**Hand-over: pocket sundial compass for the museum shops**

I visited the buyer for a group of museum and outdoor gift shops in southern England. They want a brass pocket sundial compass in the manner of a Victorian traveller's instrument, with a tether and a carrying case. It has to work, because walkers will try it in the shop garden.

**Volume and price:** 2,000 a year, at no more than £60 ex works complete.

**In use**
- Latitude 51° north. It shows sun time to the nearest quarter hour, from 5 am to 7 pm, all year round when the sun is up.
- The user holds it level in one hand, lines it up with north and reads the time in that same position.
- With the thumb of that hand he can also uncover the whole compass dial. The thumb should need 3 to 12 N, and at least 1 mm of travel before anything lets go, so that it stays shut in a pocket.
- Whatever opens must survive a careless 10 N push at its edge.
- The needle stays free when held 5° off level, and still works after being carried any way up.
- Pocket dust stays out of the compass. It need not be waterproof.

**Carrying**
- Shut for the pocket, tether aside: within 100 × 85 × 28 mm and 250 g.
- The tether reaches at least 200 mm to a belt loop and takes a 30 N tug from any side.
- In its carrying case: within 120 × 100 × 45 mm. The case opens without tools and stays shut upside down with the compass inside.

**Maker:** a small brass workshop with a few people at the bench. There is no money for press tools or moulds.

# The design

**Seeing the needle while reading the shadow**

The user must line up north and read the time without changing his grip, so needle and hour scale have to be visible together. He must also be able to see the compass dial with nothing over it.

One layout puts the hour scale on a ring round the compass glass, with the gnomon folding over the glass. Even with the full 85 mm of width, a gnomon tall enough to throw its shadow out to that ring stands across the glass when raised and lies on it when folded. The dial is never clear. A solid lid with the sundial on top clears it, but hides the needle while the time is read. So I make the lid the sundial and pierce it: a window of 46.4 mm diameter shows the needle, the hour scale runs round it out to 64 mm, and the lid swings away.

The case is 76 mm across, which leaves a flat top of 66 mm for the scale. An hour line lies at an angle H from noon, where tan H = sin 51° × tan(15° × hours). I engrave a line every 10 minutes from 4 am to 8 pm. The gnomon is 2.28 mm thick, so the lines start from its two faces. Before six in the morning and after six in the evening the opposite edge throws the shadow, and those lines start there.

The gnomon is laser-cut brass, sloped at 51°, with its tip 34 mm above the lid; at 32.5 mm the midsummer noon shadow would stop about 1 mm short of the hour lines. Standing, it would break the 28 mm limit, so it folds sideways between two ball posts onto the hour ring. A pinch screw in the north ball clamps it against a flat on the south ball, which gives friction and takes up wear.

**Sixteen and a half millimetres, floor to lid**

The stack is set by the needle and by what hangs under the lid. Above the case's underside, the dial's face is at 2.1 mm, the needle at 5.6, the pivot's point at 8.2 and the glass from 9.7 to 11.2. The posts' threaded shanks come down to 12.3, 1.1 mm clear of the glass. The lid's top is at 16.5.

The needle is 44 mm of steel strip hanging below its jewel's bearing point, so it levels itself. It tilts 8° before it nears the dial. The jewel's top sits 0.4 mm under the glass and its vee is 1.2 mm deep, so the point cannot leave the vee when the case is turned over. The glass lies on a rubber ring squeezed from 2 to 1.56 mm, held down by a bezel pressed into the body.

**Shells without press tools**

Turned from bar, the body needs 4,536 mm² × 10 mm × 0.0085 g/mm³ = 386 g of brass for a shell of about 73 g. Drawing needs press tools that we cannot buy. Spinning needs only a former, so body, lid and bezel are spun from C260, which is ductile: 1.52 mm sheet for the first two and 1.21 mm for the bezel. Seats are then bored, and windows and notches milled. Posts, pendant, button, spacer and stud are turned from free-cutting C360, the hinge leaves milled from it and the catch's keeper cut from 3 mm rod of it. Chain, glass, gasket, jewel, screws, nuts, rivets and clip are bought.

**One thumb**

A button in the pendant pushes a phosphor bronze leaf, 0.76 × 5 mm, whose hook grips a lip inside the lid by 0.6 mm. That alone would let go at about 0.65 mm of travel, so a keeper, a slice of brass rod soldered into a pocket in the lip, stands 0.5 mm further in and makes the bite 1.1 mm. I estimate 3.4 N to start the button, 7.6 N at release and 9.5 N at its full 1.6 mm. At full stroke the leaf carries 9.5 N × 22 mm over 0.48 mm³, about 435 MPa, which hard strip still bears. The keeper's lead is steep: I estimate 15 N to press the lid shut, and less with the button held in. That force acts about 0.9 mm from the keeper's joint, whose section is only about 0.2 mm³: 15 × 0.9 / 0.2 is nearly 70 MPa, too much for soft solder at every closing, so the keeper is silver-soldered.

The lid then has to rise by itself. Its weight gives an estimated 22 N mm about the hinge, and a torsion spring on the hinge pin gives 35 N mm when shut. In 0.7 mm wire that is 32 × 35 / (π × 0.7³) = 1,040 MPa, more than I would ask of bronze, so the wire is a cobalt spring alloy, R30003. Hard-drawn 301 stainless is about as stiff and strong, but it is magnetic, and the spring lies close to the needle's north end. The lid passes upright and stops at 115°, where its own weight holds it.

At the stop, a 10 N push at the lid's edge, 75 mm from the pin, is 750 N mm. The heel bears 2.5 mm from the pin, so the pin sees 300 N, or 150 N at each pair of knuckles. Over 3.2 mm between knuckle centres that is 480 N mm on a 2.5 mm pin: 313 MPa, which calls for hard-drawn bronze wire. The body's leaf stands on the floor as well as on the wall, since the wall is only 1 mm thick there.

**Tether and case**

The bow is 2 mm hard phosphor bronze wire. A cross-pin right through the pendant would block the button's stem, so each end sits in its own blind seat. A straight 30 N pull puts 15 N on each end with a lever of 7.6 mm to the side of the ring: 114 N mm over 0.785 mm³, or 145 MPa. The tether is a bought brass watch chain of 45 links with rings and clasp, which costs no bench time.

A moulded carrying case is ruled out by its tooling. I use 2 mm leather, die-cut and stitched: two panels, a wall, and a flap that narrows to a strap and buttons over a ball stud. A flap folded straight down at the front panel's edge would strike the pendant and button, so it bellies out over them.

**Order of assembly**

Heat comes first: hinge leaf and pendant are soldered to the body, and the keeper silver-soldered to the lid, before lacquering. Next come the catch spring, riveted, and the button with its clip. Then pivot, dial, spacer, needle, gasket and glass go in from above, and the bezel closes them in. The lid is built up with its leaf, posts and gnomon, laid over the lift spring and pinned. The chain's closed ring goes on the bow before the bow is sprung into the pendant. The leather case is sewn separately.

**Check against the brief**

- *Price and volume:* not costed. Suppliers' prices and the bench hours for 2,000 a year must be added up against the £60 before release. Spun shells, laser-cut flat parts and the bought chain serve it, and the only dies are steel-rule ones for the leather.
- *Quarter hours, 5 am to 7 pm:* missed with a low sun. The gnomon's sloping edge starts 5.1 mm above the lid. With the sun 9° up, as at 5 am in June, the shadow on the scale comes from lower down, where the south post stands in the way. In midwinter the north post's shadow also hides the gnomon's for about ten minutes each side of noon. At other times the 10-minute lines serve, and the error in lining up the needle is to be tested. Before release the south post must move north to stand under the sloping edge, so that the edge can run down to the lid, and the north post must be slimmer. The window loses some of its view to this. Still to be worked out are the south post's new place, a foot for the edge that folds past post and lid, and a slimmer north post that still holds the pinch screw.
- *All year:* met for the shadow's reach with the lid level; the losses with a low sun and in midwinter are those above. At midsummer noon the sun is 62.4° up, and the gnomon's tip, 8.5 mm north of the centre, throws its shadow 34 / tan 62.4° = 17.8 mm, out to 26.3 mm. The hour lines start at 25.4 mm, so it overlaps them by almost 1 mm. Little more than 1° of tilt towards the sun uses that up, so how much higher the tip must stand for a lid held in the hand is still to be worked out. A tip 1.5 mm lower would leave it about 1 mm short for about six weeks.
- *North and time in one position:* to be tested. The needle shows through the lid, but once it is lined up its tip lies under the north post's 9 mm wide seat, so the user has to centre the flare of its blade under the gnomon. *Whole dial uncovered by the thumb:* the layout allows it; the lid's lift, 35 against 22 N mm, is to be tested.
- *Thumb force:* about 7.6 N at release and 9.5 N at full stroke estimated, to be tested, as are the force that presses the lid shut and the keeper's joint under it.
- *1 mm before release:* met, 1.1 mm. The stem pushes right at the hook, so the travel is the bite: 0.6 mm on the lip and 0.5 mm more on the keeper. Only 0.1 mm is to spare, so the bite is gauged on every catch.
- *10 N on the open lid:* 313 MPa in the pin, to be tested. It is the hinge's weak point.
- *Needle at 5°:* met, 8°. *Any way up:* the point stays in its vee, with 0.4 mm of lift in 1.2 mm. Whether it stays sharp under a needle that knocks on it in the pocket is not shown, and is to be tested.
- *Dust:* gasket squeezed 22%, to be tested.
- *Shut size:* met, 87 × 76 × 24 mm with the bow folded up. *Mass:* estimated 219 g, to be weighed.
- *Tether length:* met, 202 mm in links alone.
- *30 N tug:* the bow holds a straight pull. Sideways, I estimate that one end draws 1.4 mm out of the 1.8 mm that its seat holds and the wire may take a set. Its stress in that pull must be worked out, and the bow made of thicker wire if it is too high. The sideways pull, the pendant's solder and the bought chain with its clasp are to be tested.
- *Cased size:* met, 107 × 87 × 37 mm over stud and loop. *Opens by hand and stays shut:* both to be tested on the buttonhole. The chain has no pocket of its own, so how it packs is to be tried.

I also accept that the bezel does not come out again for repair. That the needle has no lifter stays open: if carrying blunts the pivot's point, one must be added. Before release the compass must be checked with the lift spring fitted. The model does not yet have the change to the posts and to the foot and tip of the gnomon's edge: it still has the posts as first placed and sized.

design.py (build123d, millimetres) builds the pieces and their assembly, and ends with product, the parts list, where each made piece names the folder of its shop programs. Part 1 of 2:

FILE: design.py
"""Pocket sundial compass with push-open lid, chain and leather case."""
from math import asin, atan2, cos, degrees, hypot, radians, sin, sqrt, tan

from build123d import *


# Compass: z = 0 under the body, noon and the hinge toward +y, the pendant toward -y; sheet thicknesses are stock gauges
CASE_R, HEIGHT, SEAM, CORNER = 38, 16.5, 10, 5
BODY_T, LID_T, BEZEL_T = 1.52, 1.52, 1.21
SEAT_R, SEAT_Z = 37, 5.5  # bore for the bezel, which is pressed down onto its ledge
LIP_R, LIP_H, LEAD, GROOVE_R, GROOVE_W = 36.6, 1.3, (0.9, 1.15), 37.3, 1.3  # lip for the hook
KEEPER_D, KEEPER_Y, KEEPER_FACE, KEEPER_RISE = 3, 35.7, 36.1, 0.7  # a slice of rod, in a pocket of its own size, deepens the hook's bite; the last is its lead's slope

# Lid
WINDOW_R = 23.2
WINDOW_CORNER = 0.9  # left round by the cutter
BRIDGE_Y, BRIDGE_R, BRIDGE_W, BORDER = -32, 27.8, 4.5, 0.7
TAB_W, TAB_ENDS, POSTS = 9, (13.5, -15.5), (17.5, -20)
RINGS, HALF_HOUR_R = (24.4, 25.4, 27.3, 32), 30
LINE_DEPTH, TICK_DEPTH, LINE_ANGLE = 0.25, 0.2, 60
HOURS, TICKS_AN_HOUR = 8, 6

# Gnomon and posts: z = 0 on the axis that it folds about
LATITUDE, FOOT_Y = 51, -19
GNOMON_T, GNOMON_H, STYLE_W, BAR = 2.28, 30, 2.4, (-2, 1.3)
HEEL_Y, HEEL_R, FOLDED = (-9.5, -3.9), 3.8, 95.3
FINGER_W, FINGER_H, NIB = 2, 1.5, (2.6, -11.6)  # the upright stop
AXIS_H, BALL_R, POST_NECK, PIP_D = 4, 3, 4.6, 2.4
EYE_D, EYE_DEPTH, PIN_D, PIN_L, SHOULDER, THRUST_FACE = 2.05, 3.2, 1.95, 2.5, 2.9, 2.5  # the last two from the balls' centres
# A screw in the north ball clamps the gnomon's shoulder against the south ball. Run in a sixth of a turn past touching,
# it springs the lid's two seats apart with about 60 N, and the gnomon folds under about 1 N at its tip.
PINCH_THREAD, PINCH_L, PINCH_TAP = 2.5, 3, 4.2  # ISO 4026 M2.5
POST_THREAD, POST_PITCH, POST_SHANK, POST_RELIEF, POST_HOLE = 2.5, 0.45, 4.2, (0.3, 0.9), 2.7  # M2.5

# Hinge
HINGE_Y, HINGE_Z, HINGE_L, KNUCKLE_R, OPEN = 36.8, 10.3, 22, 2.1, 115
HINGE_BORE, HINGE_PIN_D, PEEN_D, PEEN_L = 2.6, 2.5, 3.2, 0.4
LID_LEAF_W, FORK_W, SIDE_PLAY, FORK_Y, FORK_R, LEAF_FILLET = 16.4, 9.4, 0.1, -6.4, 1.7, 4.2  # four knuckles, the lift spring between them
PAD_Y, PAD_T, LEG_Y, SOLDER_GAP = (-12.4, -4.7), 1.6, (-9, -6), 0.05  # from the pin
MORTISE_L, MORTISE_DEPTH, MORTISE_CORNER = 25, 0.5, 1.3  # in the floor: it locates the body leaf's leg
LEDGE_Y, LEDGE_Z = 2.5, -2.3  # from the pin: the stop of the open lid
BODY_NOTCH, LID_NOTCH, PIN_NOTCH = (HINGE_L + 0.2, 4.1), (HINGE_L + 0.6, 3.6), (28, 1.9)  # width, and depth from the pin
RIVET_D, RIVET_HOLE, RIVET_HEAD, LID_RIVETS = 1.5, 1.6, 2.4, [(-5, 27), (5, 27)]

# Needle and its chamber
CHAMBER_R, DIAL_T, DIAL_TICKS, DIAL_TICK_R = 24.5, 0.61, 72, (21.6, 22.6, 23.8)
KEY_W, KEY_GAP, KEY_NOTCH = 14, 0.1, (14.4, 0.75)  # the dial's tab passes under the spacer and lies square against the hinge's leg
NEEDLE_L, NEEDLE_T, NEEDLE_Z, HUB_D, NEEDLE_TILT = 44, 0.38, 5.6, 7, 8
CAP_D, CAP_H, JEWEL_D, JEWEL_DOME = 6, 2.6, 2.46, 0.7
CAP_NECK, CAP_BORE, THROAT_D, THROAT_Z, FUNNEL_ANGLE = 4.8, 2.5, 2, 0.6, 60
CAP_SEAT, VEE_D, VEE_DEPTH, VEE_R = 2.2, 2.1, 1.2, 0.15  # the vee is three times as deep as the cap can lift under the glass
PIVOT_D, PIVOT_HOLE, PIVOT_FIT, PIVOT_COLLAR, POINT_ANGLE, POINT_R = 1.6, 2, 0.03, (3.6, 1.4), 40, 0.05
GLASS_D, GLASS_T, GASKET_D, GASKET_CORD, GASKET_SET = 55, 1.5, 50, 2, 1.56
SPACER_T, GLAND_R, GLAND_H, REBATE_R, RIM_R, RIM_H = 0.9, 27.1, 1.2, 27.75, 28.45, 2.75  # heights over the gasket's shelf
DECK_Z, BEZEL_R, BEZEL_FIT, BEZEL_LEAD = 12.4, 37.4, 0.09, 0.2  # the radius as spun, with stock for turning
SLOTS, SLOT_CORNER = [(6.2, -30.9), (HINGE_L + 1, 31.2)], 1.7  # width and floor, for hook and hinge

# Pendant, button and bow
PENDANT_Z, COLLAR_D, COLLAR_L, NECK_D, KNOB_D, KNOB_L, KNOB_AT = 6.8, 6.2, 1.6, 5.6, 7.2, 5, 4.8
SPIGOT_D, SPIGOT_L, PENDANT_HOLE, STEM_BORE, STEM_D = 3.9, 1.8, 4, 2.1, 2
CLIP_GROOVE, CLIP_SLOT, CLIP_D, CLIP_T = 1.5, 0.5, 4, 0.4  # DIN 6799 1.5
BUTTON_D, BUTTON_L, STROKE = 4.2, 1.6, 1.6
BOW_R, BOW_CORNER = 10, 6
BOW_WIRE = 2
BOW_HOLE, BOW_GAP, BOW_PLAY = 2.4, 3, 0.05  # two blind seats, clear of the button's stem

# Springs
CATCH_T, CATCH_BEND, CATCH_Y, CATCH_Z, CATCH_W = 0.76, 1.55, 34.2, 4.6, 5
CATCH_FLAT, CATCH_R, CATCH_ARC, CATCH_ROOT, CATCH_FOOT, FOOT_W = 6, 26, 45, 12, 7.2, 10
HOOK_W, HOOK_BITE, HOOK_GAP, SPRING_RIVET_AT, SPRING_RIVET_PITCH = 4, 0.6, 0.25, 4.8, 5
LIFT_WIRE, LIFT_R, LIFT_PITCH, LIFT_COILS, LIFT_LEG = 0.7, 1.8, 0.73, 11, 6  # on the hinge pin
LIFT_FREE = 120  # degrees that the shut lid winds it up: 35 N mm against the lid's 22

# Chain
LINK_L, LINK_W, LINK_WIRE, LINK_TWIST, LINK_PITCH = 7, 5, 1, 45, 4.5
BOW_RING, CLASP_RING, CLASP_T, GATE_PIN = (8, 1.2), (6, 1.2), 3, (1, -7)

# Leather case: the mouth toward +x
HIDE, POUCH_R, POUCH_L, POUCH_H = 2, 43, 37, 32
FOLD_R, STRAP_W, STRAP_DROP, STRAP_CORNER, TAPER_X = 3, 21, 26, 8, 20
FLAP_SLOPE, BULGE_R = 50, 10  # the flap bellies out over the pendant and button
STRAP_HOLE, STRAP_SLOT = 4.7, 2
LOOP_X, LOOP_W, LOOP_FOOT, LOOP_RAMP, LOOP_ARCH = 12, 11, 5, 15, 72
STITCHES, LOOP_STITCHES, THREAD_D, SEAM_IN = 28, 3, 0.7, 2.8  # box stitch, slanting from panel to wall; only its outer runs are drawn
STUD_Z, STUD_BALL = 16, 6.4
STUD_BASE, STUD_NECK, STUD_THREAD, STUD_TAP, STUD_DRILL, WALL_HOLE = 8, 4.6, 3, 4, 5.5, 3.2  # for an ISO 7380 M3 screw

TILT, UPHILL, TWIST = 34.5, 23, 20.5
GNOMON_LEAN, BOW_SWING, NEEDLE_BEARING = 10, 43, 68
POUCH_ASIDE, POUCH_TURN = -17.5, 48
CHAIN_START, CLASP_AT, CLASP_TURN, CLASP_TIP = (32, -14.5, 1.35), (56.8, -5.4, 1.9), -14, 1.2
BOW_RING_AT = Pos(29.9, -14.9, 4.3) * Rot(0, 0, -39) * Rot(101, 0, 0)
CLASP_RING_AT = Pos(58.2, -3.5, 2.7) * Rot(0, 0, 36) * Rot(61, 0, 0)
LINK_HEADINGS = [-75, -100, -120, -135, -140, -130, -120, -115, -90, -45, 5, 55, 65, 65, 70, 65, 65, 65, 80, 90, 95, 100, 95,
                 95, 95, 105, 105, 90, 70, 50, 0, -35, -60, -85, -110, -140, -115, -65, -20, 30, 60, 10, -40, -90, -135]

GLASS_Z = DECK_Z - BEZEL_T - GLASS_T
SHELF_Z = GLASS_Z - GASKET_SET
PIVOT_TIP = NEEDLE_Z + NEEDLE_T + CAP_SEAT
PENDANT_L = KNOB_AT + KNOB_L / 2
BOW_SEAT = (KNOB_D - BOW_GAP) / 2 + BOW_PLAY
KNUCKLE_SLOT = LID_LEAF_W + 2 * SIDE_PLAY
MORTISE_Y, MORTISE_W = HINGE_Y + sum(LEG_Y) / 2, LEG_Y[1] - LEG_Y[0] + 2 * SOLDER_GAP
SHOULDERS = POSTS[0] - SHOULDER, POSTS[1] + THRUST_FACE
HOOK_Z = SEAM + LIP_H + HOOK_GAP
STUD_CENTRE = 2 * HIDE + sqrt(STUD_BALL ** 2 - STUD_NECK ** 2) / 2
SIDE = Plane.YZ


def bent(run, thick):
    """Side view of a strip from the origin along x: straight lengths and (angle, inner radius) bends."""
    with BuildSketch() as side:
        with BuildLine():
            ends = []
            for level in (0, thick):
                at, way = Vector(0, level), Vector(1, 0)
                for step in run:
                    if isinstance(step, tuple):
                        angle, radius = step
                        edge = JernArc(at, way, radius + (thick - level if angle > 0 else level), angle)
                    else:
                        edge = Line(at, at + way * step)
                    at, way = edge @ 1, edge % 1
                ends.append(at)
            Line(*ends)
            Line((0, 0), (0, thick))
        make_face()
    return side.sketch


def cup(radius, height, thick, corner):
    """A spun cup, open upward; a negative height opens it downward."""
    with BuildPart() as shell:
        with BuildSketch(Plane.XZ):
            add(bent([radius - corner, (90, corner - thick), abs(height) - corner], thick))
        revolve(axis=Axis.Z)
    return shell.part if height > 0 else shell.part.rotate(Axis.Y, 180)


def hinge_notch(leaf_notch, z):
    """Room for a hinge leaf, and beside it the way in for the pin."""
    with BuildPart() as notch, Locations((0, CASE_R, z)):
        for width, depth in (leaf_notch, PIN_NOTCH):
            Box(width, 2 * CORNER, 2 * depth)
    return notch.part


def make_body():
    with BuildPart() as body:
        add(cup(CASE_R, SEAM, BODY_T, CORNER))
        with Locations((0, 0, SEAM)):
            Hole(SEAT_R, SEAM - SEAT_Z)
        Hole(PIVOT_HOLE / 2)
        add(hinge_notch(BODY_NOTCH, HINGE_Z), mode=Mode.SUBTRACT)
        with BuildSketch(Plane.XY.offset(BODY_T - MORTISE_DEPTH)), Locations((0, MORTISE_Y)):
            RectangleRounded(MORTISE_L, MORTISE_W, MORTISE_CORNER)
        extrude(amount=BODY_T, mode=Mode.SUBTRACT)
        with Locations(SPRING_RIVETS), Locations(Rot(180, 0, 0)):
            CounterSinkHole(RIVET_HOLE / 2, RIVET_HEAD / 2, counter_sink_angle=90)
        with BuildSketch(Plane.XZ), Locations((0, PENDANT_Z)):
            Circle(PENDANT_HOLE / 2)
        extrude(amount=CASE_R, mode=Mode.SUBTRACT)
    return body.part


def window():
    with BuildSketch() as opening:
        Circle(WINDOW_R)
        with BuildSketch(mode=Mode.SUBTRACT), Locations((0, BRIDGE_Y)):
            Circle(BRIDGE_R)
            Circle(BRIDGE_R - BRIDGE_W, mode=Mode.SUBTRACT)
        for end, side in zip(TAB_ENDS, (Align.MIN, Align.MAX)):
            with Locations((0, end)):
                Rectangle(TAB_W, WINDOW_R, align=(Align.CENTER, side), mode=Mode.SUBTRACT)
        with Locations((GNOMON_T / 2, NIB[1])):
            Rectangle(NIB[0], BRIDGE_W, align=Align.MIN, mode=Mode.SUBTRACT)
        fillet(opening.vertices(), WINDOW_CORNER)
    return opening.sketch


def scale_lines():
    """Shadow lines of a level dial at LATITUDE, from the foot of the gnomon's edge (before six and after six, its other edge), and the borders of the post seats."""
    lines = []
    for side in (-1, 1):
        for tick in range(HOURS * TICKS_AN_HOUR + 1):
            sun = radians(15 * tick / TICKS_AN_HOUR)
            way = Vector(side * sin(radians(LATITUDE)) * sin(sun), cos(sun)).normalized()
            foot = Vector((side if tick <= 6 * TICKS_AN_HOUR else -side) * GNOMON_T / 2, FOOT_Y)
            outer = RINGS[3] if tick % TICKS_AN_HOUR == 0 else HALF_HOUR_R if 2 * tick % TICKS_AN_HOUR == 0 else RINGS[2]
            lines.append([foot + way * (sqrt(foot.dot(way) ** 2 - foot.length ** 2 + r * r) - foot.dot(way)) for r in (RINGS[1], outer)])
        x = side * (TAB_W / 2 - BORDER)
        for end in TAB_ENDS:
            north = 1 if end > 0 else -1
            lines.append([Vector(x, end + north * BORDER), Vector(x, north * sqrt(RINGS[0] ** 2 - x * x))])
    return lines


def bridge_borders():
    """Start, middle and end of the two lines along the bridge."""
    arcs = []
    for r in (BRIDGE_R - BORDER, BRIDGE_R - BRIDGE_W + BORDER):
        y = (RINGS[0] ** 2 - r * r + BRIDGE_Y ** 2) / (2 * BRIDGE_Y)
        x = sqrt(RINGS[0] ** 2 - y * y)
        arcs.append([(-x, y), (0, BRIDGE_Y + r), (x, y)])
    return arcs


def engraved(path, depth):
    """The V-shaped cut of a graver along a path in the face z = 0."""
    half = 2 * depth * tan(radians(LINE_ANGLE / 2))
    with BuildPart() as cut:
        with BuildSketch(Plane(path @ 0, x_dir=(0, 0, 1), z_dir=path % 0)):
            Polygon((-depth, 0), (depth, -half), (depth, half), align=None)
        sweep(path=path)
    return cut.part


def make_lid():
    """z = 0 on the hour plate."""
    rim, lip = SEAM - HEIGHT, SEAM - HEIGHT + LIP_H
    with BuildPart() as lid:
        add(cup(CASE_R, rim, LID_T, CORNER))
        with BuildSketch(Plane.XZ):
            Polygon((0, rim), (LIP_R + LEAD[0], rim), (LIP_R, rim + LEAD[1]), (LIP_R, lip), (GROOVE_R, lip), (GROOVE_R, lip + GROOVE_W), (0, lip + GROOVE_W), align=None)
        revolve(axis=Axis.Z, mode=Mode.SUBTRACT)
        with Locations((0, -KEEPER_Y, rim)):
            Cylinder(KEEPER_D / 2, 3 * LIP_H, mode=Mode.SUBTRACT)
        add(hinge_notch(LID_NOTCH, HINGE_Z - HEIGHT), mode=Mode.SUBTRACT)
        extrude(window(), amount=-LID_T, mode=Mode.SUBTRACT)
        with Locations([(0, y) for y in POSTS]):
            Hole(POST_HOLE / 2)
        add([engraved(Edge.make_circle(r), LINE_DEPTH) for r in RINGS], mode=Mode.SUBTRACT)
        add([engraved(Edge.make_line(*ends), TICK_DEPTH) for ends in scale_lines()], mode=Mode.SUBTRACT)
        add([engraved(Edge.make_three_point_arc(*arc), TICK_DEPTH) for arc in bridge_borders()], mode=Mode.SUBTRACT)
        with Locations(LID_RIVETS):
            CounterSinkHole(RIVET_HOLE / 2, RIVET_HEAD / 2, counter_sink_angle=90)
    return lid.part


def make_keeper():
    """A slice of rod with a flat toward the hook, bevelled to lead it in; z = 0 on the lid's rim, and the origin on the rod's axis."""
    face, back = KEEPER_Y - KEEPER_FACE, -KEEPER_D
    with BuildPart() as keeper:
        Cylinder(KEEPER_D / 2, LIP_H, align=(Align.CENTER, Align.CENTER, Align.MIN))
        with BuildSketch(SIDE):
            Polygon((back, LEAD[1] + KEEPER_RISE * (back - face)), (face, LEAD[1]), (face, 2 * LIP_H), (back, 2 * LIP_H), align=None)
        extrude(amount=KEEPER_D, both=True, mode=Mode.INTERSECT)
    return keeper.part


def gnomon_outline(stock=0.0):
    """Seen from the east: x runs north, y up; the pins are still square, and stock is left under the heel."""
    north, south = SHOULDERS
    slope, low, high, pin = tan(radians(LATITUDE)), *BAR, GNOMON_T / 2
    edge = lambda z: (FOOT_Y + (z + AXIS_H) / slope, z)
    under = lambda z: (edge(z)[0] + STYLE_W / sin(radians(LATITUDE)), z)
    heel = -HEEL_R
    with BuildSketch() as plate:
        with BuildLine():
            Polyline((6.3, high), (north, high), (north, pin), (north + PIN_L, pin), (north + PIN_L, -pin), (north, -pin), (north, low), (HEEL_Y[1], low), (HEEL_Y[1], heel - stock),
                     (HEEL_Y[0], heel - stock), (HEEL_Y[0], heel - FINGER_H), (HEEL_Y[0] - FINGER_W, heel - FINGER_H), (HEEL_Y[0] - FINGER_W, low), (south + 3, low), (south, -pin), (south - PIN_L, -pin), (south - PIN_L, pin), edge(pin), edge(GNOMON_H),
                     (edge(GNOMON_H)[0], GNOMON_H - 3), under(19.4), (5.2, 18.2), (2.9, 13.8), (3.3, 12.8))
            Spline((3.3, 12.8), (5.8, 10.9), (7.8, 8), (7.9, 4.6), (6.3, high))
        make_face()
        with BuildLine():
            Polyline((0, high), under(high), under(15), (-0.4, 12.9))
            Spline((-0.4, 12.9), (2.3, 10.5), (4.8, 8.3), (5.3, 5.5), (3.6, 2.6), (0, high))
        make_face(mode=Mode.SUBTRACT)
    return plate.sketch


def make_gnomon():
    with BuildPart() as gnomon:
        with BuildSketch(SIDE):
            add(gnomon_outline())
        extrude(amount=GNOMON_T / 2, both=True)
        for y, out in zip(SHOULDERS, (1, -1)):
            with BuildSketch(Plane.XZ.offset(-y)):
                Circle(BALL_R)
                Circle(PIN_D / 2, mode=Mode.SUBTRACT)
            extrude(amount=-out * PIN_L, mode=Mode.SUBTRACT)
        # The heel is round where it folds past the lid's bridge; upright, its finger meets the bridge's nib.
        with BuildSketch(Plane.XZ):
            Rectangle(GNOMON_T, 2 * AXIS_H, align=(Align.MIN, Align.MAX))
            Circle(HEEL_R, mode=Mode.SUBTRACT)
        extrude(amount=-HEEL_Y[0], mode=Mode.SUBTRACT)
    return gnomon.part


def ball_post():
    """Either post as turned; z = 0 on the lid."""
    on_ball = lambda d, side: (d / 2, AXIS_H + side * sqrt(BALL_R ** 2 - d * d / 4))
    neck, pip, relief = on_ball(POST_NECK, -1), on_ball(PIP_D, 1), POST_THREAD / 2 - POST_RELIEF[0]
    with BuildPart() as post:
        with BuildSketch(Plane.XZ):
            with BuildLine():
                Polyline(pip, (pip[0] - 0.4, AXIS_H + BALL_R + 0.15), (0, AXIS_H + BALL_R + 0.15), (0, -POST_SHANK), (relief, -POST_SHANK), (POST_THREAD / 2, POST_RELIEF[0] - POST_SHANK),
                         (POST_THREAD / 2, -POST_RELIEF[1]), (relief, -POST_RELIEF[1]), (relief, 0), (BALL_R, 0), (BALL_R, 0.6), (neck[0], 1.3), neck)
                ThreePointArc(neck, (BALL_R, AXIS_H), pip)
            make_face()
        revolve(axis=Axis.Z)
    return post.part


def make_north_post():
    """The eye runs right through; its far half is tapped for the pinch screw."""
    with BuildPart() as post:
        add(ball_post())
        with Locations(Plane.ZX.offset(BALL_R)), Locations((AXIS_H, 0)):
            Hole(EYE_D / 2)
            Hole(PINCH_THREAD / 2, PINCH_TAP)
    return post.part


def make_south_post():
    """The gnomon's shoulder rubs on a flat round the eye."""
    with BuildPart() as post:
        add(ball_post())
        with Locations(Plane.ZX.offset(BALL_R)), Locations((AXIS_H, 0)):
            CounterBoreHole(EYE_D / 2, POST_NECK / 2, BALL_R - THRUST_FACE, BALL_R - THRUST_FACE + EYE_DEPTH)
    return post.part


def make_pinch_screw():
    with BuildPart() as screw:
        Cylinder(PINCH_THREAD / 2, PINCH_L, align=(Align.CENTER, Align.CENTER, Align.MAX))
        chamfer(screw.edges().sort_by(Axis.Z)[0], 0.3)
        with BuildSketch():
            RegularPolygon(0.65, 6, major_radius=False)
        extrude(amount=-1.2, mode=Mode.SUBTRACT)
    return screw.part


def on_knuckle(angle, run=0.0):
    """A point on the knuckle's tangent at angle, seen from the east, from the pin."""
    return Vector(KNUCKLE_R, run).rotate(Axis.Z, angle)


def lid_leaf_outline():
    """The heel lies on the body leaf's ledge when the lid is open."""
    top = HEIGHT - LID_T - HINGE_Z
    heel = [Vector(y, LEDGE_Z).rotate(Axis.Z, OPEN) for y in (LEDGE_Y / 2, LEDGE_Y)]
    valley, throat = Vector(-1.9, heel[1].Y), on_knuckle(220, (on_knuckle(220).Y - top + PAD_T) / cos(radians(40)))
    with BuildSketch() as outline:
        with BuildLine():
            Polyline(on_knuckle(10), *heel, valley, (PAD_Y[1], top), (PAD_Y[0], top), (PAD_Y[0], top - PAD_T), throat, on_knuckle(220))
            ThreePointArc(on_knuckle(220), on_knuckle(300), on_knuckle(10))
        make_face()
        fillet([outline.vertices().sort_by_distance(corner)[0] for corner in (valley, throat)], LEAF_FILLET)
    return outline.sketch

def make_lid_leaf():
    """The pin lies on x; a pad that is riveted under the lid carries two knuckles."""
    with BuildPart() as leaf:
        with BuildSketch(SIDE):
            add(lid_leaf_outline())
            Circle(HINGE_BORE / 2, mode=Mode.SUBTRACT)
        extrude(amount=LID_LEAF_W / 2, both=True)
        with BuildSketch(), Locations((0, FORK_Y)):
            RectangleRounded(FORK_W, HEIGHT, FORK_R, align=(Align.CENTER, Align.MIN))
        extrude(amount=HEIGHT, both=True, mode=Mode.SUBTRACT)
        with Locations([(x, y - HINGE_Y) for x, y in LID_RIVETS]):
            Hole(RIVET_HOLE / 2)
    return leaf.part


def body_leaf_outline():
    """An arch from the mortise in the body's floor to the notch in its wall."""
    floor, seat = BODY_T - MORTISE_DEPTH + 2 * SOLDER_GAP - HINGE_Z, -BODY_NOTCH[1]
    with BuildSketch() as outline:
        with BuildLine():
            Polyline(on_knuckle(127), (LEG_Y[0], seat), (LEG_Y[0], floor), (LEG_Y[1], floor), (LEG_Y[1], seat), (CASE_R - HINGE_Y, seat), (LEDGE_Y, LEDGE_Z - 1), (LEDGE_Y, LEDGE_Z), on_knuckle(12))
            ThreePointArc(on_knuckle(12), on_knuckle(70), on_knuckle(127))
        make_face()
        fillet(outline.vertices().sort_by_distance((LEG_Y[1], seat, 0))[0], LEAF_FILLET)
    return outline.sketch


def make_body_leaf():
    """The pin lies on x; a slot down to the ledge leaves two knuckles."""
    with BuildPart() as leaf:
        with BuildSketch(SIDE):
            add(body_leaf_outline())
            Circle(HINGE_BORE / 2, mode=Mode.SUBTRACT)
        extrude(amount=HINGE_L / 2, both=True)
        with BuildSketch(Plane.XY.offset(LEDGE_Z)):
            Rectangle(KNUCKLE_SLOT, CASE_R)
        extrude(amount=HEIGHT, mode=Mode.SUBTRACT)
    return leaf.part


def make_hinge_pin(peened=True):
    spare = PEEN_L * (PEEN_D / HINGE_PIN_D) ** 2
    with BuildPart() as pin:
        Cylinder(HINGE_PIN_D / 2, HINGE_L if peened else HINGE_L + 2 * spare)
        if peened:
            with Locations([(0, 0, side * (HINGE_L + PEEN_L) / 2) for side in (1, -1)]):
                Cylinder(PEEN_D / 2, PEEN_L)
    return pin.part

def make_rivet(grip):
    """Countersunk, as set; z = 0 on its head."""
    sink = (RIVET_HEAD - RIVET_D) / 2
    with BuildPart() as rivet:
        with BuildSketch(Plane.XZ):
            Polygon((0, -0.3), (0, -grip - 0.6), (0.9, -grip - 0.6), (RIVET_HEAD / 2, -grip), (RIVET_D / 2, -grip), (RIVET_D / 2, -sink), (RIVET_HEAD / 2, 0), (0.35, 0), align=None)
        revolve(axis=Axis.Z)
    return rivet.part


def dial_ticks():
    """Every 5 degrees, longer at the tens, and longest at the eight winds."""
    inner = lambda k: DIAL_TICK_R[0] - 3 if k % (DIAL_TICKS // 8) == 0 else DIAL_TICK_R[k % 2]
    return [[Vector(0, r).rotate(Axis.Z, 360 * k / DIAL_TICKS) for r in (inner(k), DIAL_TICK_R[2])] for k in range(DIAL_TICKS)]


def dial_outline():
    """The pivot's collar centres it, and the tab turns its north onto the noon line."""
    with BuildSketch() as disc:
        Circle(CHAMBER_R - 0.15)
        Rectangle(KEY_W, HINGE_Y + LEG_Y[0] - KEY_GAP, align=(Align.CENTER, Align.MIN))
        Circle(PIVOT_COLLAR[0] / 2 + 0.1, mode=Mode.SUBTRACT)
    return disc.sketch


def make_dial():
    with BuildPart() as dial:
        extrude(dial_outline(), amount=DIAL_T)
        with BuildSketch(Plane.XY.offset(DIAL_T)):
            for a, b in dial_ticks():
                with Locations((a + b) / 2):
                    Rectangle((b - a).length, 0.15, rotation=degrees(atan2(a.Y, a.X)))
        extrude(amount=-0.3, mode=Mode.SUBTRACT)
    return dial.part


def pivot_profile(stock=0.0):
    """From the seat to where the point's radius starts; z = 0 under the body; stock is left for grinding."""
    seat, collar, half = (PIVOT_HOLE + PIVOT_FIT) / 2 + stock, BODY_T + PIVOT_COLLAR[1], radians(POINT_ANGLE / 2)
    tip_r, tip_z = POINT_R * cos(half), PIVOT_TIP - POINT_R * (1 - sin(half))
    return [(0, 0), (seat - 0.11, 0), (seat, 0.2), (seat, BODY_T), (PIVOT_COLLAR[0] / 2, BODY_T), (PIVOT_COLLAR[0] / 2, collar), (PIVOT_D / 2 + 0.4, collar), (PIVOT_D / 2 + stock, collar + 0.4),
            (PIVOT_D / 2 + stock, tip_z - (PIVOT_D / 2 - tip_r) / tan(half)), (tip_r, tip_z)]


def make_pivot():
    with BuildPart() as pivot:
        with BuildSketch(Plane.XZ):
            with BuildLine():
                Polyline((0, PIVOT_TIP), *pivot_profile())
                TangentArc((0, PIVOT_TIP), pivot_profile()[-1], tangent=(1, 0))
            make_face()
        revolve(axis=Axis.Z)
    return pivot.part


def needle_outline():
    """The open arrow points along +y; the plain tail balances it and the magnetic dip."""
    tip = NEEDLE_L / 2
    with BuildSketch() as blade:
        Polygon((0, tip), (-3.2, 14), (-1.3, 5), (-1.3, -5), (-2.2, 5 - tip), (0, -tip), (2.2, 5 - tip), (1.3, -5), (1.3, 5), (3.2, 14), align=None)
        Circle(HUB_D / 2)
        Polygon((0, 17.5), (-1.4, 13.8), (0, 7.5), (1.4, 13.8), align=None, mode=Mode.SUBTRACT)
        Circle(CAP_NECK / 2 + 0.03, mode=Mode.SUBTRACT)
    return blade.sketch


def make_needle():
    with BuildPart() as needle:
        extrude(needle_outline(), amount=NEEDLE_T)
    return needle.part


def make_cap(staked=True):
    """z = 0 on the needle; the neck's end is staked over under it. A funnel leads the point into the jewel, which sits on a shoulder."""
    neck, bore, throat, shoulder = CAP_NECK / 2, CAP_BORE / 2, THROAT_D / 2, CAP_SEAT - VEE_DEPTH
    end = -NEEDLE_T - (0.35 if staked else 0.65)
    mouth = (throat + (THROAT_Z - end) * tan(radians(FUNNEL_ANGLE / 2)), end)
    tail = [(neck + 0.4, end), (neck + 0.4, -NEEDLE_T), (neck, -NEEDLE_T)] if staked else [(neck, end)]
    with BuildPart() as cap:
        with BuildSketch(Plane.XZ):
            Polygon(mouth, *tail, (neck, 0), (CAP_D / 2, 0), (CAP_D / 2, CAP_H - 0.5), (bore + 0.4, CAP_H), (bore, CAP_H), (bore, shoulder), (throat, shoulder), (throat, THROAT_Z), align=None)
        revolve(axis=Axis.Z)
    return cap.part


def make_jewel():
    """z = 0 on the needle; the pivot's point runs in the round bottom of the vee."""
    mouth, top = CAP_SEAT - VEE_DEPTH, (0, CAP_H + JEWEL_DOME)
    with BuildPart() as jewel:
        with BuildSketch(Plane.XZ):
            with BuildLine():
                bottom = JernArc((0, CAP_SEAT), (1, 0), VEE_R, -50)
                Polyline(bottom @ 1, (VEE_D / 2, mouth), (JEWEL_D / 2, mouth), (JEWEL_D / 2, CAP_H))
                TangentArc(top, (JEWEL_D / 2, CAP_H), tangent=(1, 0))
                Line(top, (0, CAP_SEAT))
            make_face()
        revolve(axis=Axis.Z)
    return jewel.part


def spacer_profile():
    """The lower step centres the gasket, and the upper one the glass."""
    shelf, wall = SHELF_Z - BODY_T, CHAMBER_R + SPACER_T
    return [(CHAMBER_R, 0), (wall, 0), (wall, shelf - 1), (RIM_R, shelf - 1), (RIM_R, shelf + RIM_H), (REBATE_R, shelf + RIM_H), (REBATE_R, shelf + GLAND_H), (GLAND_R, shelf + GLAND_H), (GLAND_R, shelf), (CHAMBER_R, shelf)]


def make_spacer():
    with BuildPart() as spacer:
        with BuildSketch(Plane.XZ):
            Polygon(*spacer_profile(), align=None)
        revolve(axis=Axis.Z)
        Box(KEY_NOTCH[0], CASE_R, KEY_NOTCH[1], align=(Align.CENTER, Align.MIN, Align.MIN), mode=Mode.SUBTRACT)
    return spacer.part


def make_glass():
    with BuildPart() as glass:
        Cylinder(GLASS_D / 2, GLASS_T, align=(Align.CENTER, Align.CENTER, Align.MIN))
    return glass.part


def make_ring(diameter, wire):
    with BuildPart() as ring:
        Torus((diameter - wire) / 2, wire / 2)
    return ring.part


# The catch spring in plan, from the hook's end toward the west; ROOT is the middle of its fixed end, y pointing inward.
CATCH_RUN = [CATCH_FLAT, (-CATCH_ARC, CATCH_R), CATCH_ROOT]
ROOT = Pos(-CATCH_FLAT / 2, CATCH_R + CATCH_T - CATCH_Y) * Rot(0, 0, -CATCH_ARC) * Pos(-CATCH_ROOT / 2, -CATCH_R - CATCH_T)
SPRING_RIVETS = [(ROOT * Pos(side * SPRING_RIVET_PITCH / 2, SPRING_RIVET_AT)).position for side in (1, -1)]
CATCH_CORNER = CATCH_BEND + CATCH_T
HOOK_RUN = [HOOK_Z - CATCH_BEND - CATCH_Z, (90, CATCH_BEND), LIP_R + HOOK_BITE - CATCH_Y - CATCH_BEND]
FOOT_RUN = [CATCH_Z + CATCH_W - BODY_T - CATCH_CORNER, (90, CATCH_BEND), CATCH_FOOT - CATCH_CORNER]


def make_catch_spring():
    """A curved leaf with a hook at its free end and a foot that is riveted to the body's floor."""
    with BuildPart() as spring:
        with BuildSketch(Plane((CATCH_FLAT / 2, CATCH_T - CATCH_Y, CATCH_Z), x_dir=(-1, 0, 0), z_dir=(0, 0, 1))):
            add(bent(CATCH_RUN, CATCH_T))
        extrude(amount=CATCH_W)
        with BuildSketch(Plane((0, CATCH_T - CATCH_Y, CATCH_Z), x_dir=(0, 0, 1), z_dir=(1, 0, 0))):
            add(bent(HOOK_RUN, CATCH_T))
        extrude(amount=HOOK_W / 2, both=True)
        with BuildSketch(Plane(ROOT * Pos(0, 0, CATCH_Z + CATCH_W) * Rot(0, 90, 0))):
            add(bent(FOOT_RUN, CATCH_T))
        extrude(amount=FOOT_W / 2, both=True)
        with Locations(SPRING_RIVETS):
            Hole(RIVET_HOLE / 2)
    return spring.part


def leg_slope(z):
    """The angle at which a leg of the lift spring leaves its coil to touch a face so far above or below the pin."""
    return degrees(asin((z - LIFT_WIRE / 2) / hypot(LIFT_LEG, LIFT_R)) - atan2(LIFT_R, LIFT_LEG))


LIFT_SLOPES = leg_slope(-LEDGE_Z), leg_slope(HEIGHT - LID_T - HINGE_Z)
LIFT_WIND = 360 * LIFT_COILS + 180 - sum(LIFT_SLOPES)


def lift_line():
    """Wound about x: from the tip on the body leaf's ledge to the tip under the lid."""
    length = LIFT_PITCH * LIFT_WIND / 360
    place = SIDE * Pos(0, 0, -length / 2) * Rot(0, 0, LIFT_SLOPES[0] - 90)
    coil = (place * Helix(LIFT_PITCH, length, LIFT_R)).edge()
    low, high = (Vector(0, -LIFT_LEG).rotate(Axis.X, slope) for slope in (LIFT_SLOPES[0], -LIFT_SLOPES[1]))
    return [Edge.make_line(coil @ 0 + low, coil @ 0), coil, Edge.make_line(coil @ 1, coil @ 1 + high)]


def make_lift_spring():
    path = Wire(lift_line())
    with BuildPart() as spring:
        with BuildSketch(Plane(path @ 0, z_dir=path % 0)):
            Circle(LIFT_WIRE / 2)
        sweep(path=path, is_frenet=True)
    return spring.part


def make_bezel():
    """z = 0 on the deck; slots in the skirt pass the hook and the hinge."""
    with BuildPart() as bezel:
        add(cup(BEZEL_R, SEAT_Z - DECK_Z, BEZEL_T, CORNER))
        Cylinder(SEAT_R + BEZEL_FIT / 2, 2 * DECK_Z, mode=Mode.INTERSECT)
        chamfer(bezel.edges().filter_by(GeomType.CIRCLE).group_by(Axis.Z)[0].sort_by(SortBy.RADIUS)[-1], BEZEL_LEAD)
        Hole(CHAMBER_R)
        with BuildSketch():
            for width, y in SLOTS:
                with Locations((0, y)):
                    RectangleRounded(width, 2 * CORNER, SLOT_CORNER, align=(Align.CENTER, Align.MIN if y > 0 else Align.MAX))
        extrude(amount=-DECK_Z, mode=Mode.SUBTRACT)
    return bezel.part


def make_pendant():
    """z = 0 on the body's wall; the bow's seats lie along x."""
    with BuildPart() as pendant:
        with BuildSketch(Plane.XZ):
            Polygon((0, -SPIGOT_L), (SPIGOT_D / 2, -SPIGOT_L), (SPIGOT_D / 2, 0), (COLLAR_D / 2, 0), (COLLAR_D / 2, COLLAR_L - 0.6), (NECK_D / 2, COLLAR_L), (NECK_D / 2, KNOB_AT), (0, KNOB_AT), align=None)
            with Locations((0, KNOB_AT)):
                SlotOverall(KNOB_D, KNOB_L)
            split(bisect_by=Plane.YZ)
        revolve(axis=Axis.Z)
        Hole(STEM_BORE / 2)
        with Locations([Pos(side * KNOB_D / 2, 0, KNOB_AT) * Rot(0, side * 90, 0) for side in (1, -1)]):
            Hole(BOW_HOLE / 2, BOW_SEAT)
    return pendant.part


def make_button():
    """z = 0 on the body's wall; a clip in the groove keeps it behind the pendant, and its end bears on the catch spring."""
    stem, tip, head, groove = STEM_D / 2, CATCH_Y - CASE_R, PENDANT_L + STROKE, -SPIGOT_L - CLIP_T
    tail = [(0, tip), (stem - 0.3, tip), (stem, tip + 0.3), (stem, groove), (CLIP_GROOVE / 2, groove), (CLIP_GROOVE / 2, groove + CLIP_SLOT), (stem, groove + CLIP_SLOT)]
    with BuildPart() as button:
        with BuildSketch(Plane.XZ):
            with BuildLine():
                Polyline((0, head + BUTTON_L), *tail, (stem, head), (BUTTON_D / 2, head), (BUTTON_D / 2, head + BUTTON_L / 2))
                TangentArc((0, head + BUTTON_L), (BUTTON_D / 2, head + BUTTON_L / 2), tangent=(1, 0))
            make_face()
        revolve(axis=Axis.Z)
    return button.part


def make_clip():
    """Its mouth looks toward -y."""
    with BuildPart() as clip:
        with BuildSketch():
            Circle(CLIP_D / 2)
            Circle(CLIP_GROOVE / 2, mode=Mode.SUBTRACT)
            Rectangle(0.85 * CLIP_GROOVE, CLIP_D, align=(Align.CENTER, Align.MAX), mode=Mode.SUBTRACT)
        extrude(amount=CLIP_T)
    return clip.part


BOW_PIVOT = BOW_R - BOW_CORNER - BOW_GAP / 2
BOW_BENDS = [(90, BOW_CORNER), (180, BOW_R), (90, BOW_CORNER)]


def make_bow():
    """Its ends lie on x, and the ring toward +y."""
    with BuildPart() as bow:
        with BuildLine():
            edge = Line((BOW_GAP / 2, 0), (BOW_GAP / 2 + BOW_PIVOT, 0))
            for angle, radius in BOW_BENDS:
                edge = JernArc(edge @ 1, edge % 1, radius, angle)
            Line(edge @ 1, (-BOW_GAP / 2, 0))
        with BuildSketch(SIDE.offset(BOW_GAP / 2)):
            Circle(BOW_WIRE / 2)
        sweep()
    return bow.part


def link_spine(turn):
    """A point of the twisted oval of a curb link."""
    along, across = cos(radians(turn)), sin(radians(turn)) * (1 + 0.25 * cos(radians(turn)) ** 2)
    return Vector(along * (LINK_L - LINK_WIRE) / 2, across * (LINK_W - LINK_WIRE) / 2).rotate(Axis.X, LINK_TWIST * along)


def make_chain():
    with BuildPart() as link:
        with BuildLine():
            half = Spline([link_spine(turn) for turn in range(-90, 91, 15)], tangents=[link_spine(turn + 1) - link_spine(turn - 1) for turn in (-90, 90)])
        with BuildSketch(Plane(half @ 0, z_dir=half % 0)):
            Circle(LINK_WIRE / 2)
        add(sweep().rotate(Axis.Z, 180))
    at, links = Vector(), []
    for heading in LINK_HEADINGS:
        step = Vector(LINK_PITCH, 0).rotate(Axis.Z, heading)
        links.append(Pos(at + step / 2) * Rot(0, 0, heading) * link.solid())
        at += step
    return Part(links)


def make_clasp():
    """The eye is at the origin and the hook toward -y."""
    with BuildPart() as clasp:
        with BuildSketch():
            with BuildLine():
                Spline((1.5, -1.5), (3.8, -6), (5.3, -12), (4.2, -17), (0, -19.3), (-4, -17.2), (-5.1, -13))
                Line((-5.1, -13), (-3.6, -12.8))
                Spline((-3.6, -12.8), (-2.7, -15.6), (0, -16.8), (2.3, -15), (2.5, -11.5), (0, -8.6), (-3.6, -6.6))
                Polyline((-3.6, -6.6), (-3.2, -4), (-1.5, -1.5), (1.5, -1.5))
            make_face()
        extrude(amount=CLASP_T / 2, both=True)
        fillet(clasp.faces().filter_by(Axis.Z).edges(), 0.7)
        Torus(1.7, 0.6)
        with BuildSketch(), Locations((0, -8.6)):
            Rectangle(14, 8)
        extrude(amount=0.65, both=True, mode=Mode.SUBTRACT)
        with Locations(GATE_PIN):
            Cylinder(0.5, CLASP_T - 0.2)
    return clasp.part


def make_gate():
    with BuildPart() as gate:
        with BuildSketch():
            Polygon((-3.2, -6), (-4.9, -12.7), (-3.6, -12.5), (-1.6, -8.8), (2.4, -9.4), (6.6, -10.4), (7, -9), (2.4, -5.6), align=None)
            with Locations(GATE_PIN):
                Circle(0.54, mode=Mode.SUBTRACT)
        extrude(amount=0.6, both=True)
    return gate.part


def panel_outline(length=POUCH_L):
    with BuildSketch() as panel:
        Circle(POUCH_R)
        split(bisect_by=Plane.YZ, keep=Keep.BOTTOM)
        Rectangle(length, 2 * POUCH_R, align=(Align.MIN, Align.CENTER))
    return panel.sketch


def make_front():
    with BuildPart() as front:
        extrude(panel_outline(), amount=HIDE)
    return front.part


# The flap in side view: round the bulge, straight up the slope, and over the fold onto the front.
SLOPE = radians(FLAP_SLOPE)
FLAP_L = (POUCH_H - HIDE - (BULGE_R + FOLD_R) - (BULGE_R - FOLD_R) * cos(SLOPE)) / sin(SLOPE)
BULGE_X = POUCH_L + FLAP_L * cos(SLOPE) - (BULGE_R - FOLD_R) * sin(SLOPE)
WALL_L = BULGE_X + BULGE_R / tan(SLOPE / 2)
WALL_END = [(WALL_L, 0), (WALL_L - (POUCH_H - 2 * HIDE) / tan(SLOPE), POUCH_H - 2 * HIDE)]
WALL_RUN = [WALL_L, (180, POUCH_R - HIDE), WALL_L]
BACK_RUN = [POUCH_R + BULGE_X, (180 - FLAP_SLOPE, BULGE_R), FLAP_L, (FLAP_SLOPE, FOLD_R), POUCH_L + POUCH_R, (90, HIDE), STRAP_DROP]
LOOP_RUN = [LOOP_FOOT, (LOOP_RAMP, 4 * HIDE), (-2 * LOOP_RAMP, LOOP_ARCH), (LOOP_RAMP, 4 * HIDE), LOOP_FOOT]
LOOP_HALF = LOOP_FOOT + (LOOP_ARCH + 5 * HIDE) * sin(radians(LOOP_RAMP))


def make_wall():
    """Its ends follow the inside of the flap."""
    with BuildPart() as wall:
        with BuildSketch(Plane((WALL_L, POUCH_R), x_dir=(-1, 0, 0), z_dir=(0, 0, 1))):
            add(bent(WALL_RUN, HIDE))
        extrude(amount=POUCH_H - 2 * HIDE)
        with BuildSketch(Plane.XZ) as side:
            Polygon(*WALL_END, (-POUCH_R, POUCH_H - 2 * HIDE), (-POUCH_R, 0), align=None)
            fillet(side.vertices().sort_by(Axis.X)[-1], BULGE_R)
        extrude(amount=2 * POUCH_R, both=True, mode=Mode.INTERSECT)
        with Locations(SIDE * Pos(0, STUD_Z - HIDE)):
            Hole(WALL_HOLE / 2)
    return wall.part


def flap_side():
    """One edge of the flap in plan, from the fold to the strap."""
    return [(POUCH_L, POUCH_R), (POUCH_L - 3, POUCH_R - 4), (TAPER_X + 3, STRAP_W / 2 + 4), (TAPER_X - 2, STRAP_W / 2)]


def make_back():
    """The back panel, which folds over the mouth as the flap and narrows to the strap."""
    with BuildPart() as back:
        with BuildSketch(Plane.XZ), Locations((-POUCH_R, 0)):
            add(bent(BACK_RUN, HIDE))
        extrude(amount=POUCH_R, both=True)
        with BuildSketch():
            Rectangle(POUCH_R, 2 * POUCH_R, align=(Align.MAX, Align.CENTER))
            Circle(POUCH_R, mode=Mode.SUBTRACT)
        extrude(amount=HIDE, mode=Mode.SUBTRACT)
        with BuildSketch(Plane.XY.offset(HIDE)):
            Polygon(*flap_side()[::-1], (-2 * POUCH_R, POUCH_R), (-2 * POUCH_R, STRAP_W / 2), align=None)
            mirror(about=Plane.XZ)
        extrude(amount=2 * POUCH_H, mode=Mode.SUBTRACT)
        fillet(back.edges().filter_by(Axis.X).filter_by_position(Axis.X, -2 * POUCH_R, -POUCH_R).group_by(Axis.Z)[0], STRAP_CORNER)
        with BuildSketch(SIDE), Locations((0, STUD_Z + STRAP_SLOT / 2)):
            SlotCenterToCenter(STRAP_SLOT, STRAP_HOLE, rotation=90)
        extrude(amount=-2 * POUCH_R, mode=Mode.SUBTRACT)
    return back.part


def make_loop():
    with BuildPart() as loop:
        with BuildSketch(SIDE), Locations((-LOOP_HALF, 0)):
            add(bent(LOOP_RUN, HIDE))
        extrude(amount=LOOP_W / 2, both=True)
    return loop.part


def make_stud():
    """z = 0 on the leather wall."""
    with BuildPart() as stud:
        with BuildSketch(Plane.XZ):
            Polygon((0, 0), (STUD_BASE / 2, 0), (STUD_BASE / 2, HIDE - 0.8), (STUD_BASE / 2 - 0.8, HIDE), (STUD_NECK / 2, HIDE), (STUD_NECK / 2, STUD_CENTRE), (0, STUD_CENTRE), align=None)
            with Locations((0, STUD_CENTRE)):
                Circle(STUD_BALL / 2)
            split(bisect_by=Plane.YZ)
        revolve(axis=Axis.Z)
        with Locations(Rot(180, 0, 0)):
            Hole(STUD_THREAD / 2, STUD_TAP)
            Hole(STUD_THREAD / 2 - 0.25, STUD_DRILL)
    return stud.part

def make_stud_screw():
    with BuildPart() as screw:
        with BuildSketch(Plane.XZ):
            Polygon((0, -5), (1.5, -5), (1.5, 0), (2.85, 0), (2.85, 0.4), (2.2, 1.2), (1.15, 1.65), (0, 1.65), align=None)
        revolve(axis=Axis.Z)
        with BuildSketch(Plane.XY.offset(1.65)):
            RegularPolygon(1, 6, major_radius=False)
        extrude(amount=-1, mode=Mode.SUBTRACT)
    return screw.part


def make_nut():
    with BuildPart() as nut:
        with BuildSketch():
            RegularPolygon(2.5, 6, major_radius=False)
            Circle(POST_THREAD / 2, mode=Mode.SUBTRACT)
        extrude(amount=2)
    return nut.part


def make_stitches(line, count):
    """A row of stitches, as much as shows of it: the thread dips into the leather at each awl hole."""
    spots = [((k + part) / count, size) for k in range(count) for part, size in ((0, 0.3), (0.2, 1), (0.8, 1))] + [(1, 0.3)]
    with BuildPart() as row:
        for u, size in spots:
            with BuildSketch(Plane(line @ u, x_dir=(0, 0, 1), z_dir=line % u)):
                Circle(size * THREAD_D / 2)
        loft(ruled=True)
    return row.part


def seam_line(radius):
    end = POUCH_L - 2
    with BuildLine() as line:
        Line((end, radius), (0, radius))
        ThreePointArc((0, radius), (-radius, 0), (0, -radius))
        Line((0, -radius), (end, -radius))
    return line.wire()


if __name__ == "__main__":
    bow, nut, lid_rivet, spring_rivet = make_bow(), make_nut(), make_rivet(LID_T + PAD_T), make_rivet(BODY_T + CATCH_T)
    panel_seam, wall_seam = make_stitches(seam_line(POUCH_R - SEAM_IN), STITCHES), make_stitches(seam_line(POUCH_R), STITCHES)
    loop_seam = make_stitches(Edge.make_line((1 - LOOP_W / 2, 0), (LOOP_W / 2 - 1, 0)), LOOP_STITCHES)

    leaning = Rot(0, 0, UPHILL) * Rot(TILT, 0, 0) * Rot(0, 0, TWIST) * Pos(0, 0, -HEIGHT)
    bow_at = Pos(0, -CASE_R - KNOB_AT, PENDANT_Z) * Rot(-BOW_SWING, 0, 0)
    rise = -(leaning * bow_at * bow).bounding_box().min.Z
    compass = Pos(0, 0, rise) * leaning
    lid, hinge = compass * Pos(0, 0, HEIGHT), compass * Pos(0, HINGE_Y, HINGE_Z)
    pendant = compass * Pos(0, -CASE_R, PENDANT_Z) * Rot(90, 0, 0)
    needle = compass * Pos(0, 0, NEEDLE_Z) * Rot(0, 0, NEEDLE_BEARING)
    stand = THREAD_D / 2
    pouch = Rot(0, 0, UPHILL) * Pos(POUCH_ASIDE, (stand + POUCH_H - rise + HEIGHT / cos(radians(TILT))) / tan(radians(TILT)) + POUCH_R, stand) * Rot(0, 0, POUCH_TURN - UPHILL)
    stud = pouch * Pos(-POUCH_R, 0, STUD_Z) * Rot(0, -90, 0)

    clasp = Pos(CLASP_AT) * Rot(0, 0, CLASP_TURN) * Rot(CLASP_TIP, 0, 0)

    assembly = Compound(children=[
        compass * make_body(),  # Body-1
        hinge * make_body_leaf(),  # Body leaf-1
        compass * Pos(0, 0, BODY_T) * make_dial(),  # Dial-1
        compass * make_pivot(),  # Pivot-1
        needle * make_needle(),  # Needle-1
        needle * Pos(0, 0, NEEDLE_T) * make_cap(),  # Needle cap-1
        needle * Pos(0, 0, NEEDLE_T) * make_jewel(),  # Jewel-1
        compass * Pos(0, 0, BODY_T) * make_spacer(),  # Spacer-1
        compass * Pos(0, 0, SHELF_Z + GASKET_SET / 2) * make_ring(GASKET_D + 2 * GASKET_CORD, GASKET_CORD),  # Gasket-1
        compass * Pos(0, 0, GLASS_Z) * make_glass(),  # Glass-1
        compass * Pos(0, 0, DECK_Z) * make_bezel(),  # Bezel-1
        compass * make_catch_spring(),  # Catch spring-1
        hinge * make_lift_spring(),  # Lift spring-1
        *[compass * Pos(at) * Rot(180, 0, 0) * spring_rivet for at in SPRING_RIVETS],  # Spring rivet
        pendant * make_pendant(),  # Pendant-1
        pendant * make_button(),  # Button-1
        pendant * Pos(0, 0, -SPIGOT_L - CLIP_T) * make_clip(),  # Button clip-1
        lid * make_lid(),  # Lid-1
        lid * Pos(0, -KEEPER_Y, SEAM - HEIGHT) * make_keeper(),  # Keeper-1
        hinge * make_lid_leaf(),  # Lid leaf-1
        *[lid * Pos(at) * lid_rivet for at in LID_RIVETS],  # Lid rivet
        hinge * Rot(0, 90, 0) * make_hinge_pin(),  # Hinge pin-1
        lid * Pos(0, POSTS[0]) * make_north_post(),  # North post-1
        lid * Pos(0, POSTS[1]) * make_south_post(),  # South post-1
        *[lid * Pos(0, y, -LID_T) * Rot(180, 0, 0) * nut for y in POSTS],  # Post nut, thread lock
        lid * Pos(0, SHOULDERS[0] + PIN_L + PINCH_L, AXIS_H) * Rot(-90, 0, 0) * make_pinch_screw(),  # Pinch screw, thread lock-1
        lid * Pos(0, 0, AXIS_H) * Rot(0, GNOMON_LEAN, 0) * make_gnomon(),  # Gnomon-1
        compass * bow_at * bow,  # Bow-1
        Pos(CHAIN_START) * make_chain(),  # Chain-1
        BOW_RING_AT * make_ring(*BOW_RING),  # Bow ring-1
        CLASP_RING_AT * make_ring(*CLASP_RING),  # Clasp ring-1
        clasp * make_clasp(),  # Clasp-1
        clasp * make_gate(),  # Clasp gate-1
        pouch * make_back(),  # Case back-1
        pouch * Pos(0, 0, HIDE) * make_wall(),  # Case wall-1
        pouch * Pos(0, 0, POUCH_H - HIDE) * make_front(),  # Case front-1
        pouch * Pos(LOOP_X, 0, POUCH_H) * make_loop(),  # Strap loop-1
        stud * make_stud(),  # Stud-1
        stud * Pos(0, 0, -HIDE) * Rot(180, 0, 0) * make_stud_screw(),  # Stud screw, thread lock-1
        *[pouch * place * panel_seam for place in (Pos(0, 0, POUCH_H), Rot(180, 0, 0))],  # Panel seam
        *[pouch * Pos(0, 0, z) * wall_seam for z in (POUCH_H - HIDE - SEAM_IN, HIDE + SEAM_IN)],  # Wall seam
        *[pouch * Pos(LOOP_X, side * (LOOP_HALF - SEAM_IN), POUCH_H + HIDE) * loop_seam for side in (1, -1)],  # Loop seam
    ])

    antique, dark = "#b0946a brass", "#7a6648 brass"
    made = lambda folder, material="brass C260", finish=antique, **more: {"folder": folder, "material": material, "finish": finish, **more}
    leather = lambda folder: made(folder, "leather", "#9c4a36 leather")
    bought = lambda name, finish=antique, material="brass", **more: {"bought": name, "finish": finish, "material": material, **more}
    thread = bought("waxed polyester thread 0.7", "#3a2420 fabric", "fabric")
    watch_chain = "brass watch chain, curb 5 x 7, links and end rings soldered shut, with lobster clasp 21 mm"
    lift_tips = [(hinge * edge) @ end for edge, end in zip(lift_line()[::2], (0, 1))]
    both = lambda name: [f"{name}-1", f"{name}-2"]
    chain = ["Bow ring-1", "Chain-1", "Clasp ring-1", "Clasp-1"]
    seams = [*both("Panel seam"), *both("Wall seam"), *both("Loop seam")]
    spot = lambda frame, x=0, y=0, z=0: (frame * Pos(x, y, z)).position
    way = lambda frame, x, y, z: spot(frame, x, y, z) - spot(frame)
    east, north, up = way(compass, 1, 0, 0), way(compass, 0, 1, 0), way(compass, 0, 0, 1)
    product = {
        "name": "Pocket sundial compass with chain and leather case",
        "yearly": 2000,
        "pieces": {
            "Body": made("body"), "Lid": made("lid"), "Bezel": made("bezel"), "Gnomon": made("gnomon"), "Dial": made("dial", finish="#a39a78 brass"),
            "Body leaf": made("body_leaf", "brass C360"), "Lid leaf": made("lid_leaf", "brass C360"), "Bow": made("bow", "phosphor bronze", "#96754e bronze"),
            "North post": made("north_post", "brass C360"), "South post": made("south_post", "brass C360"),
            "Pendant": made("pendant", "brass C360"), "Spacer": made("spacer", "brass C360", "black paint"), "Stud": made("stud", "brass C360"),
            "Button": made("button", "brass C360"), "Keeper": made("keeper", "brass C360"), "Hinge pin": made("hinge_pin", "phosphor bronze", "bronze", set=True), "Needle cap": made("cap", set=True),
            "Pivot": made("pivot", "stainless steel 420", "steel"), "Needle": made("needle", "spring steel", "#2c4660 paint"),
            "Catch spring": made("catch_spring", "phosphor bronze", "bronze", flexible=True),
            "Lift spring": made("lift_spring", "cobalt spring alloy R30003", "steel", flexible=True),
            "Case back": leather("case_back"), "Case wall": leather("case_wall"), "Case front": leather("case_front"), "Strap loop": leather("strap_loop"),
            "Glass": bought("flat watch glass 55 x 1.5", "clear", "glass"), "Gasket": {"bought": "ORING 50x2", "material": "silicone"},
            "Spring rivet": bought("countersunk brass rivet 1.5 x 4", set=True), "Lid rivet": bought("countersunk brass rivet 1.5 x 5", set=True),
            "Post nut, thread lock": bought("ISO4032 M2.5"), "Stud screw, thread lock": bought("ISO7380 M3x5"),
            "Pinch screw, thread lock": bought("ISO4026 M2.5x3"), "Button clip": bought("DIN6799 1.5", "bronze", "phosphor bronze"),
            "Jewel": bought("sapphire compass jewel 2.5 x 2.3, 80 degree vee", "clear", "glass"),
            "Chain": bought(watch_chain, dark), "Bow ring": bought(watch_chain, dark), "Clasp ring": bought(watch_chain, dark),
            "Clasp": bought(watch_chain, "zinc", "zinc"), "Clasp gate": bought(watch_chain, "zinc", "zinc"),
            "Panel seam": thread, "Wall seam": thread, "Loop seam": thread,
        },
        "bodies": {
            "case": ["Body-1"],
            "lid": ["Lid-1", "Keeper-1", "Lid leaf-1", *both("Lid rivet"), "North post-1", "South post-1", "Pinch screw, thread lock-1", *both("Post nut, thread lock")],
            "gnomon": ["Gnomon-1"], "needle": ["Needle-1", "Needle cap-1", "Jewel-1"], "button": ["Button-1", "Button clip-1"], "gate": ["Clasp gate-1"],
            "bow": ["Bow-1", *chain],
        },
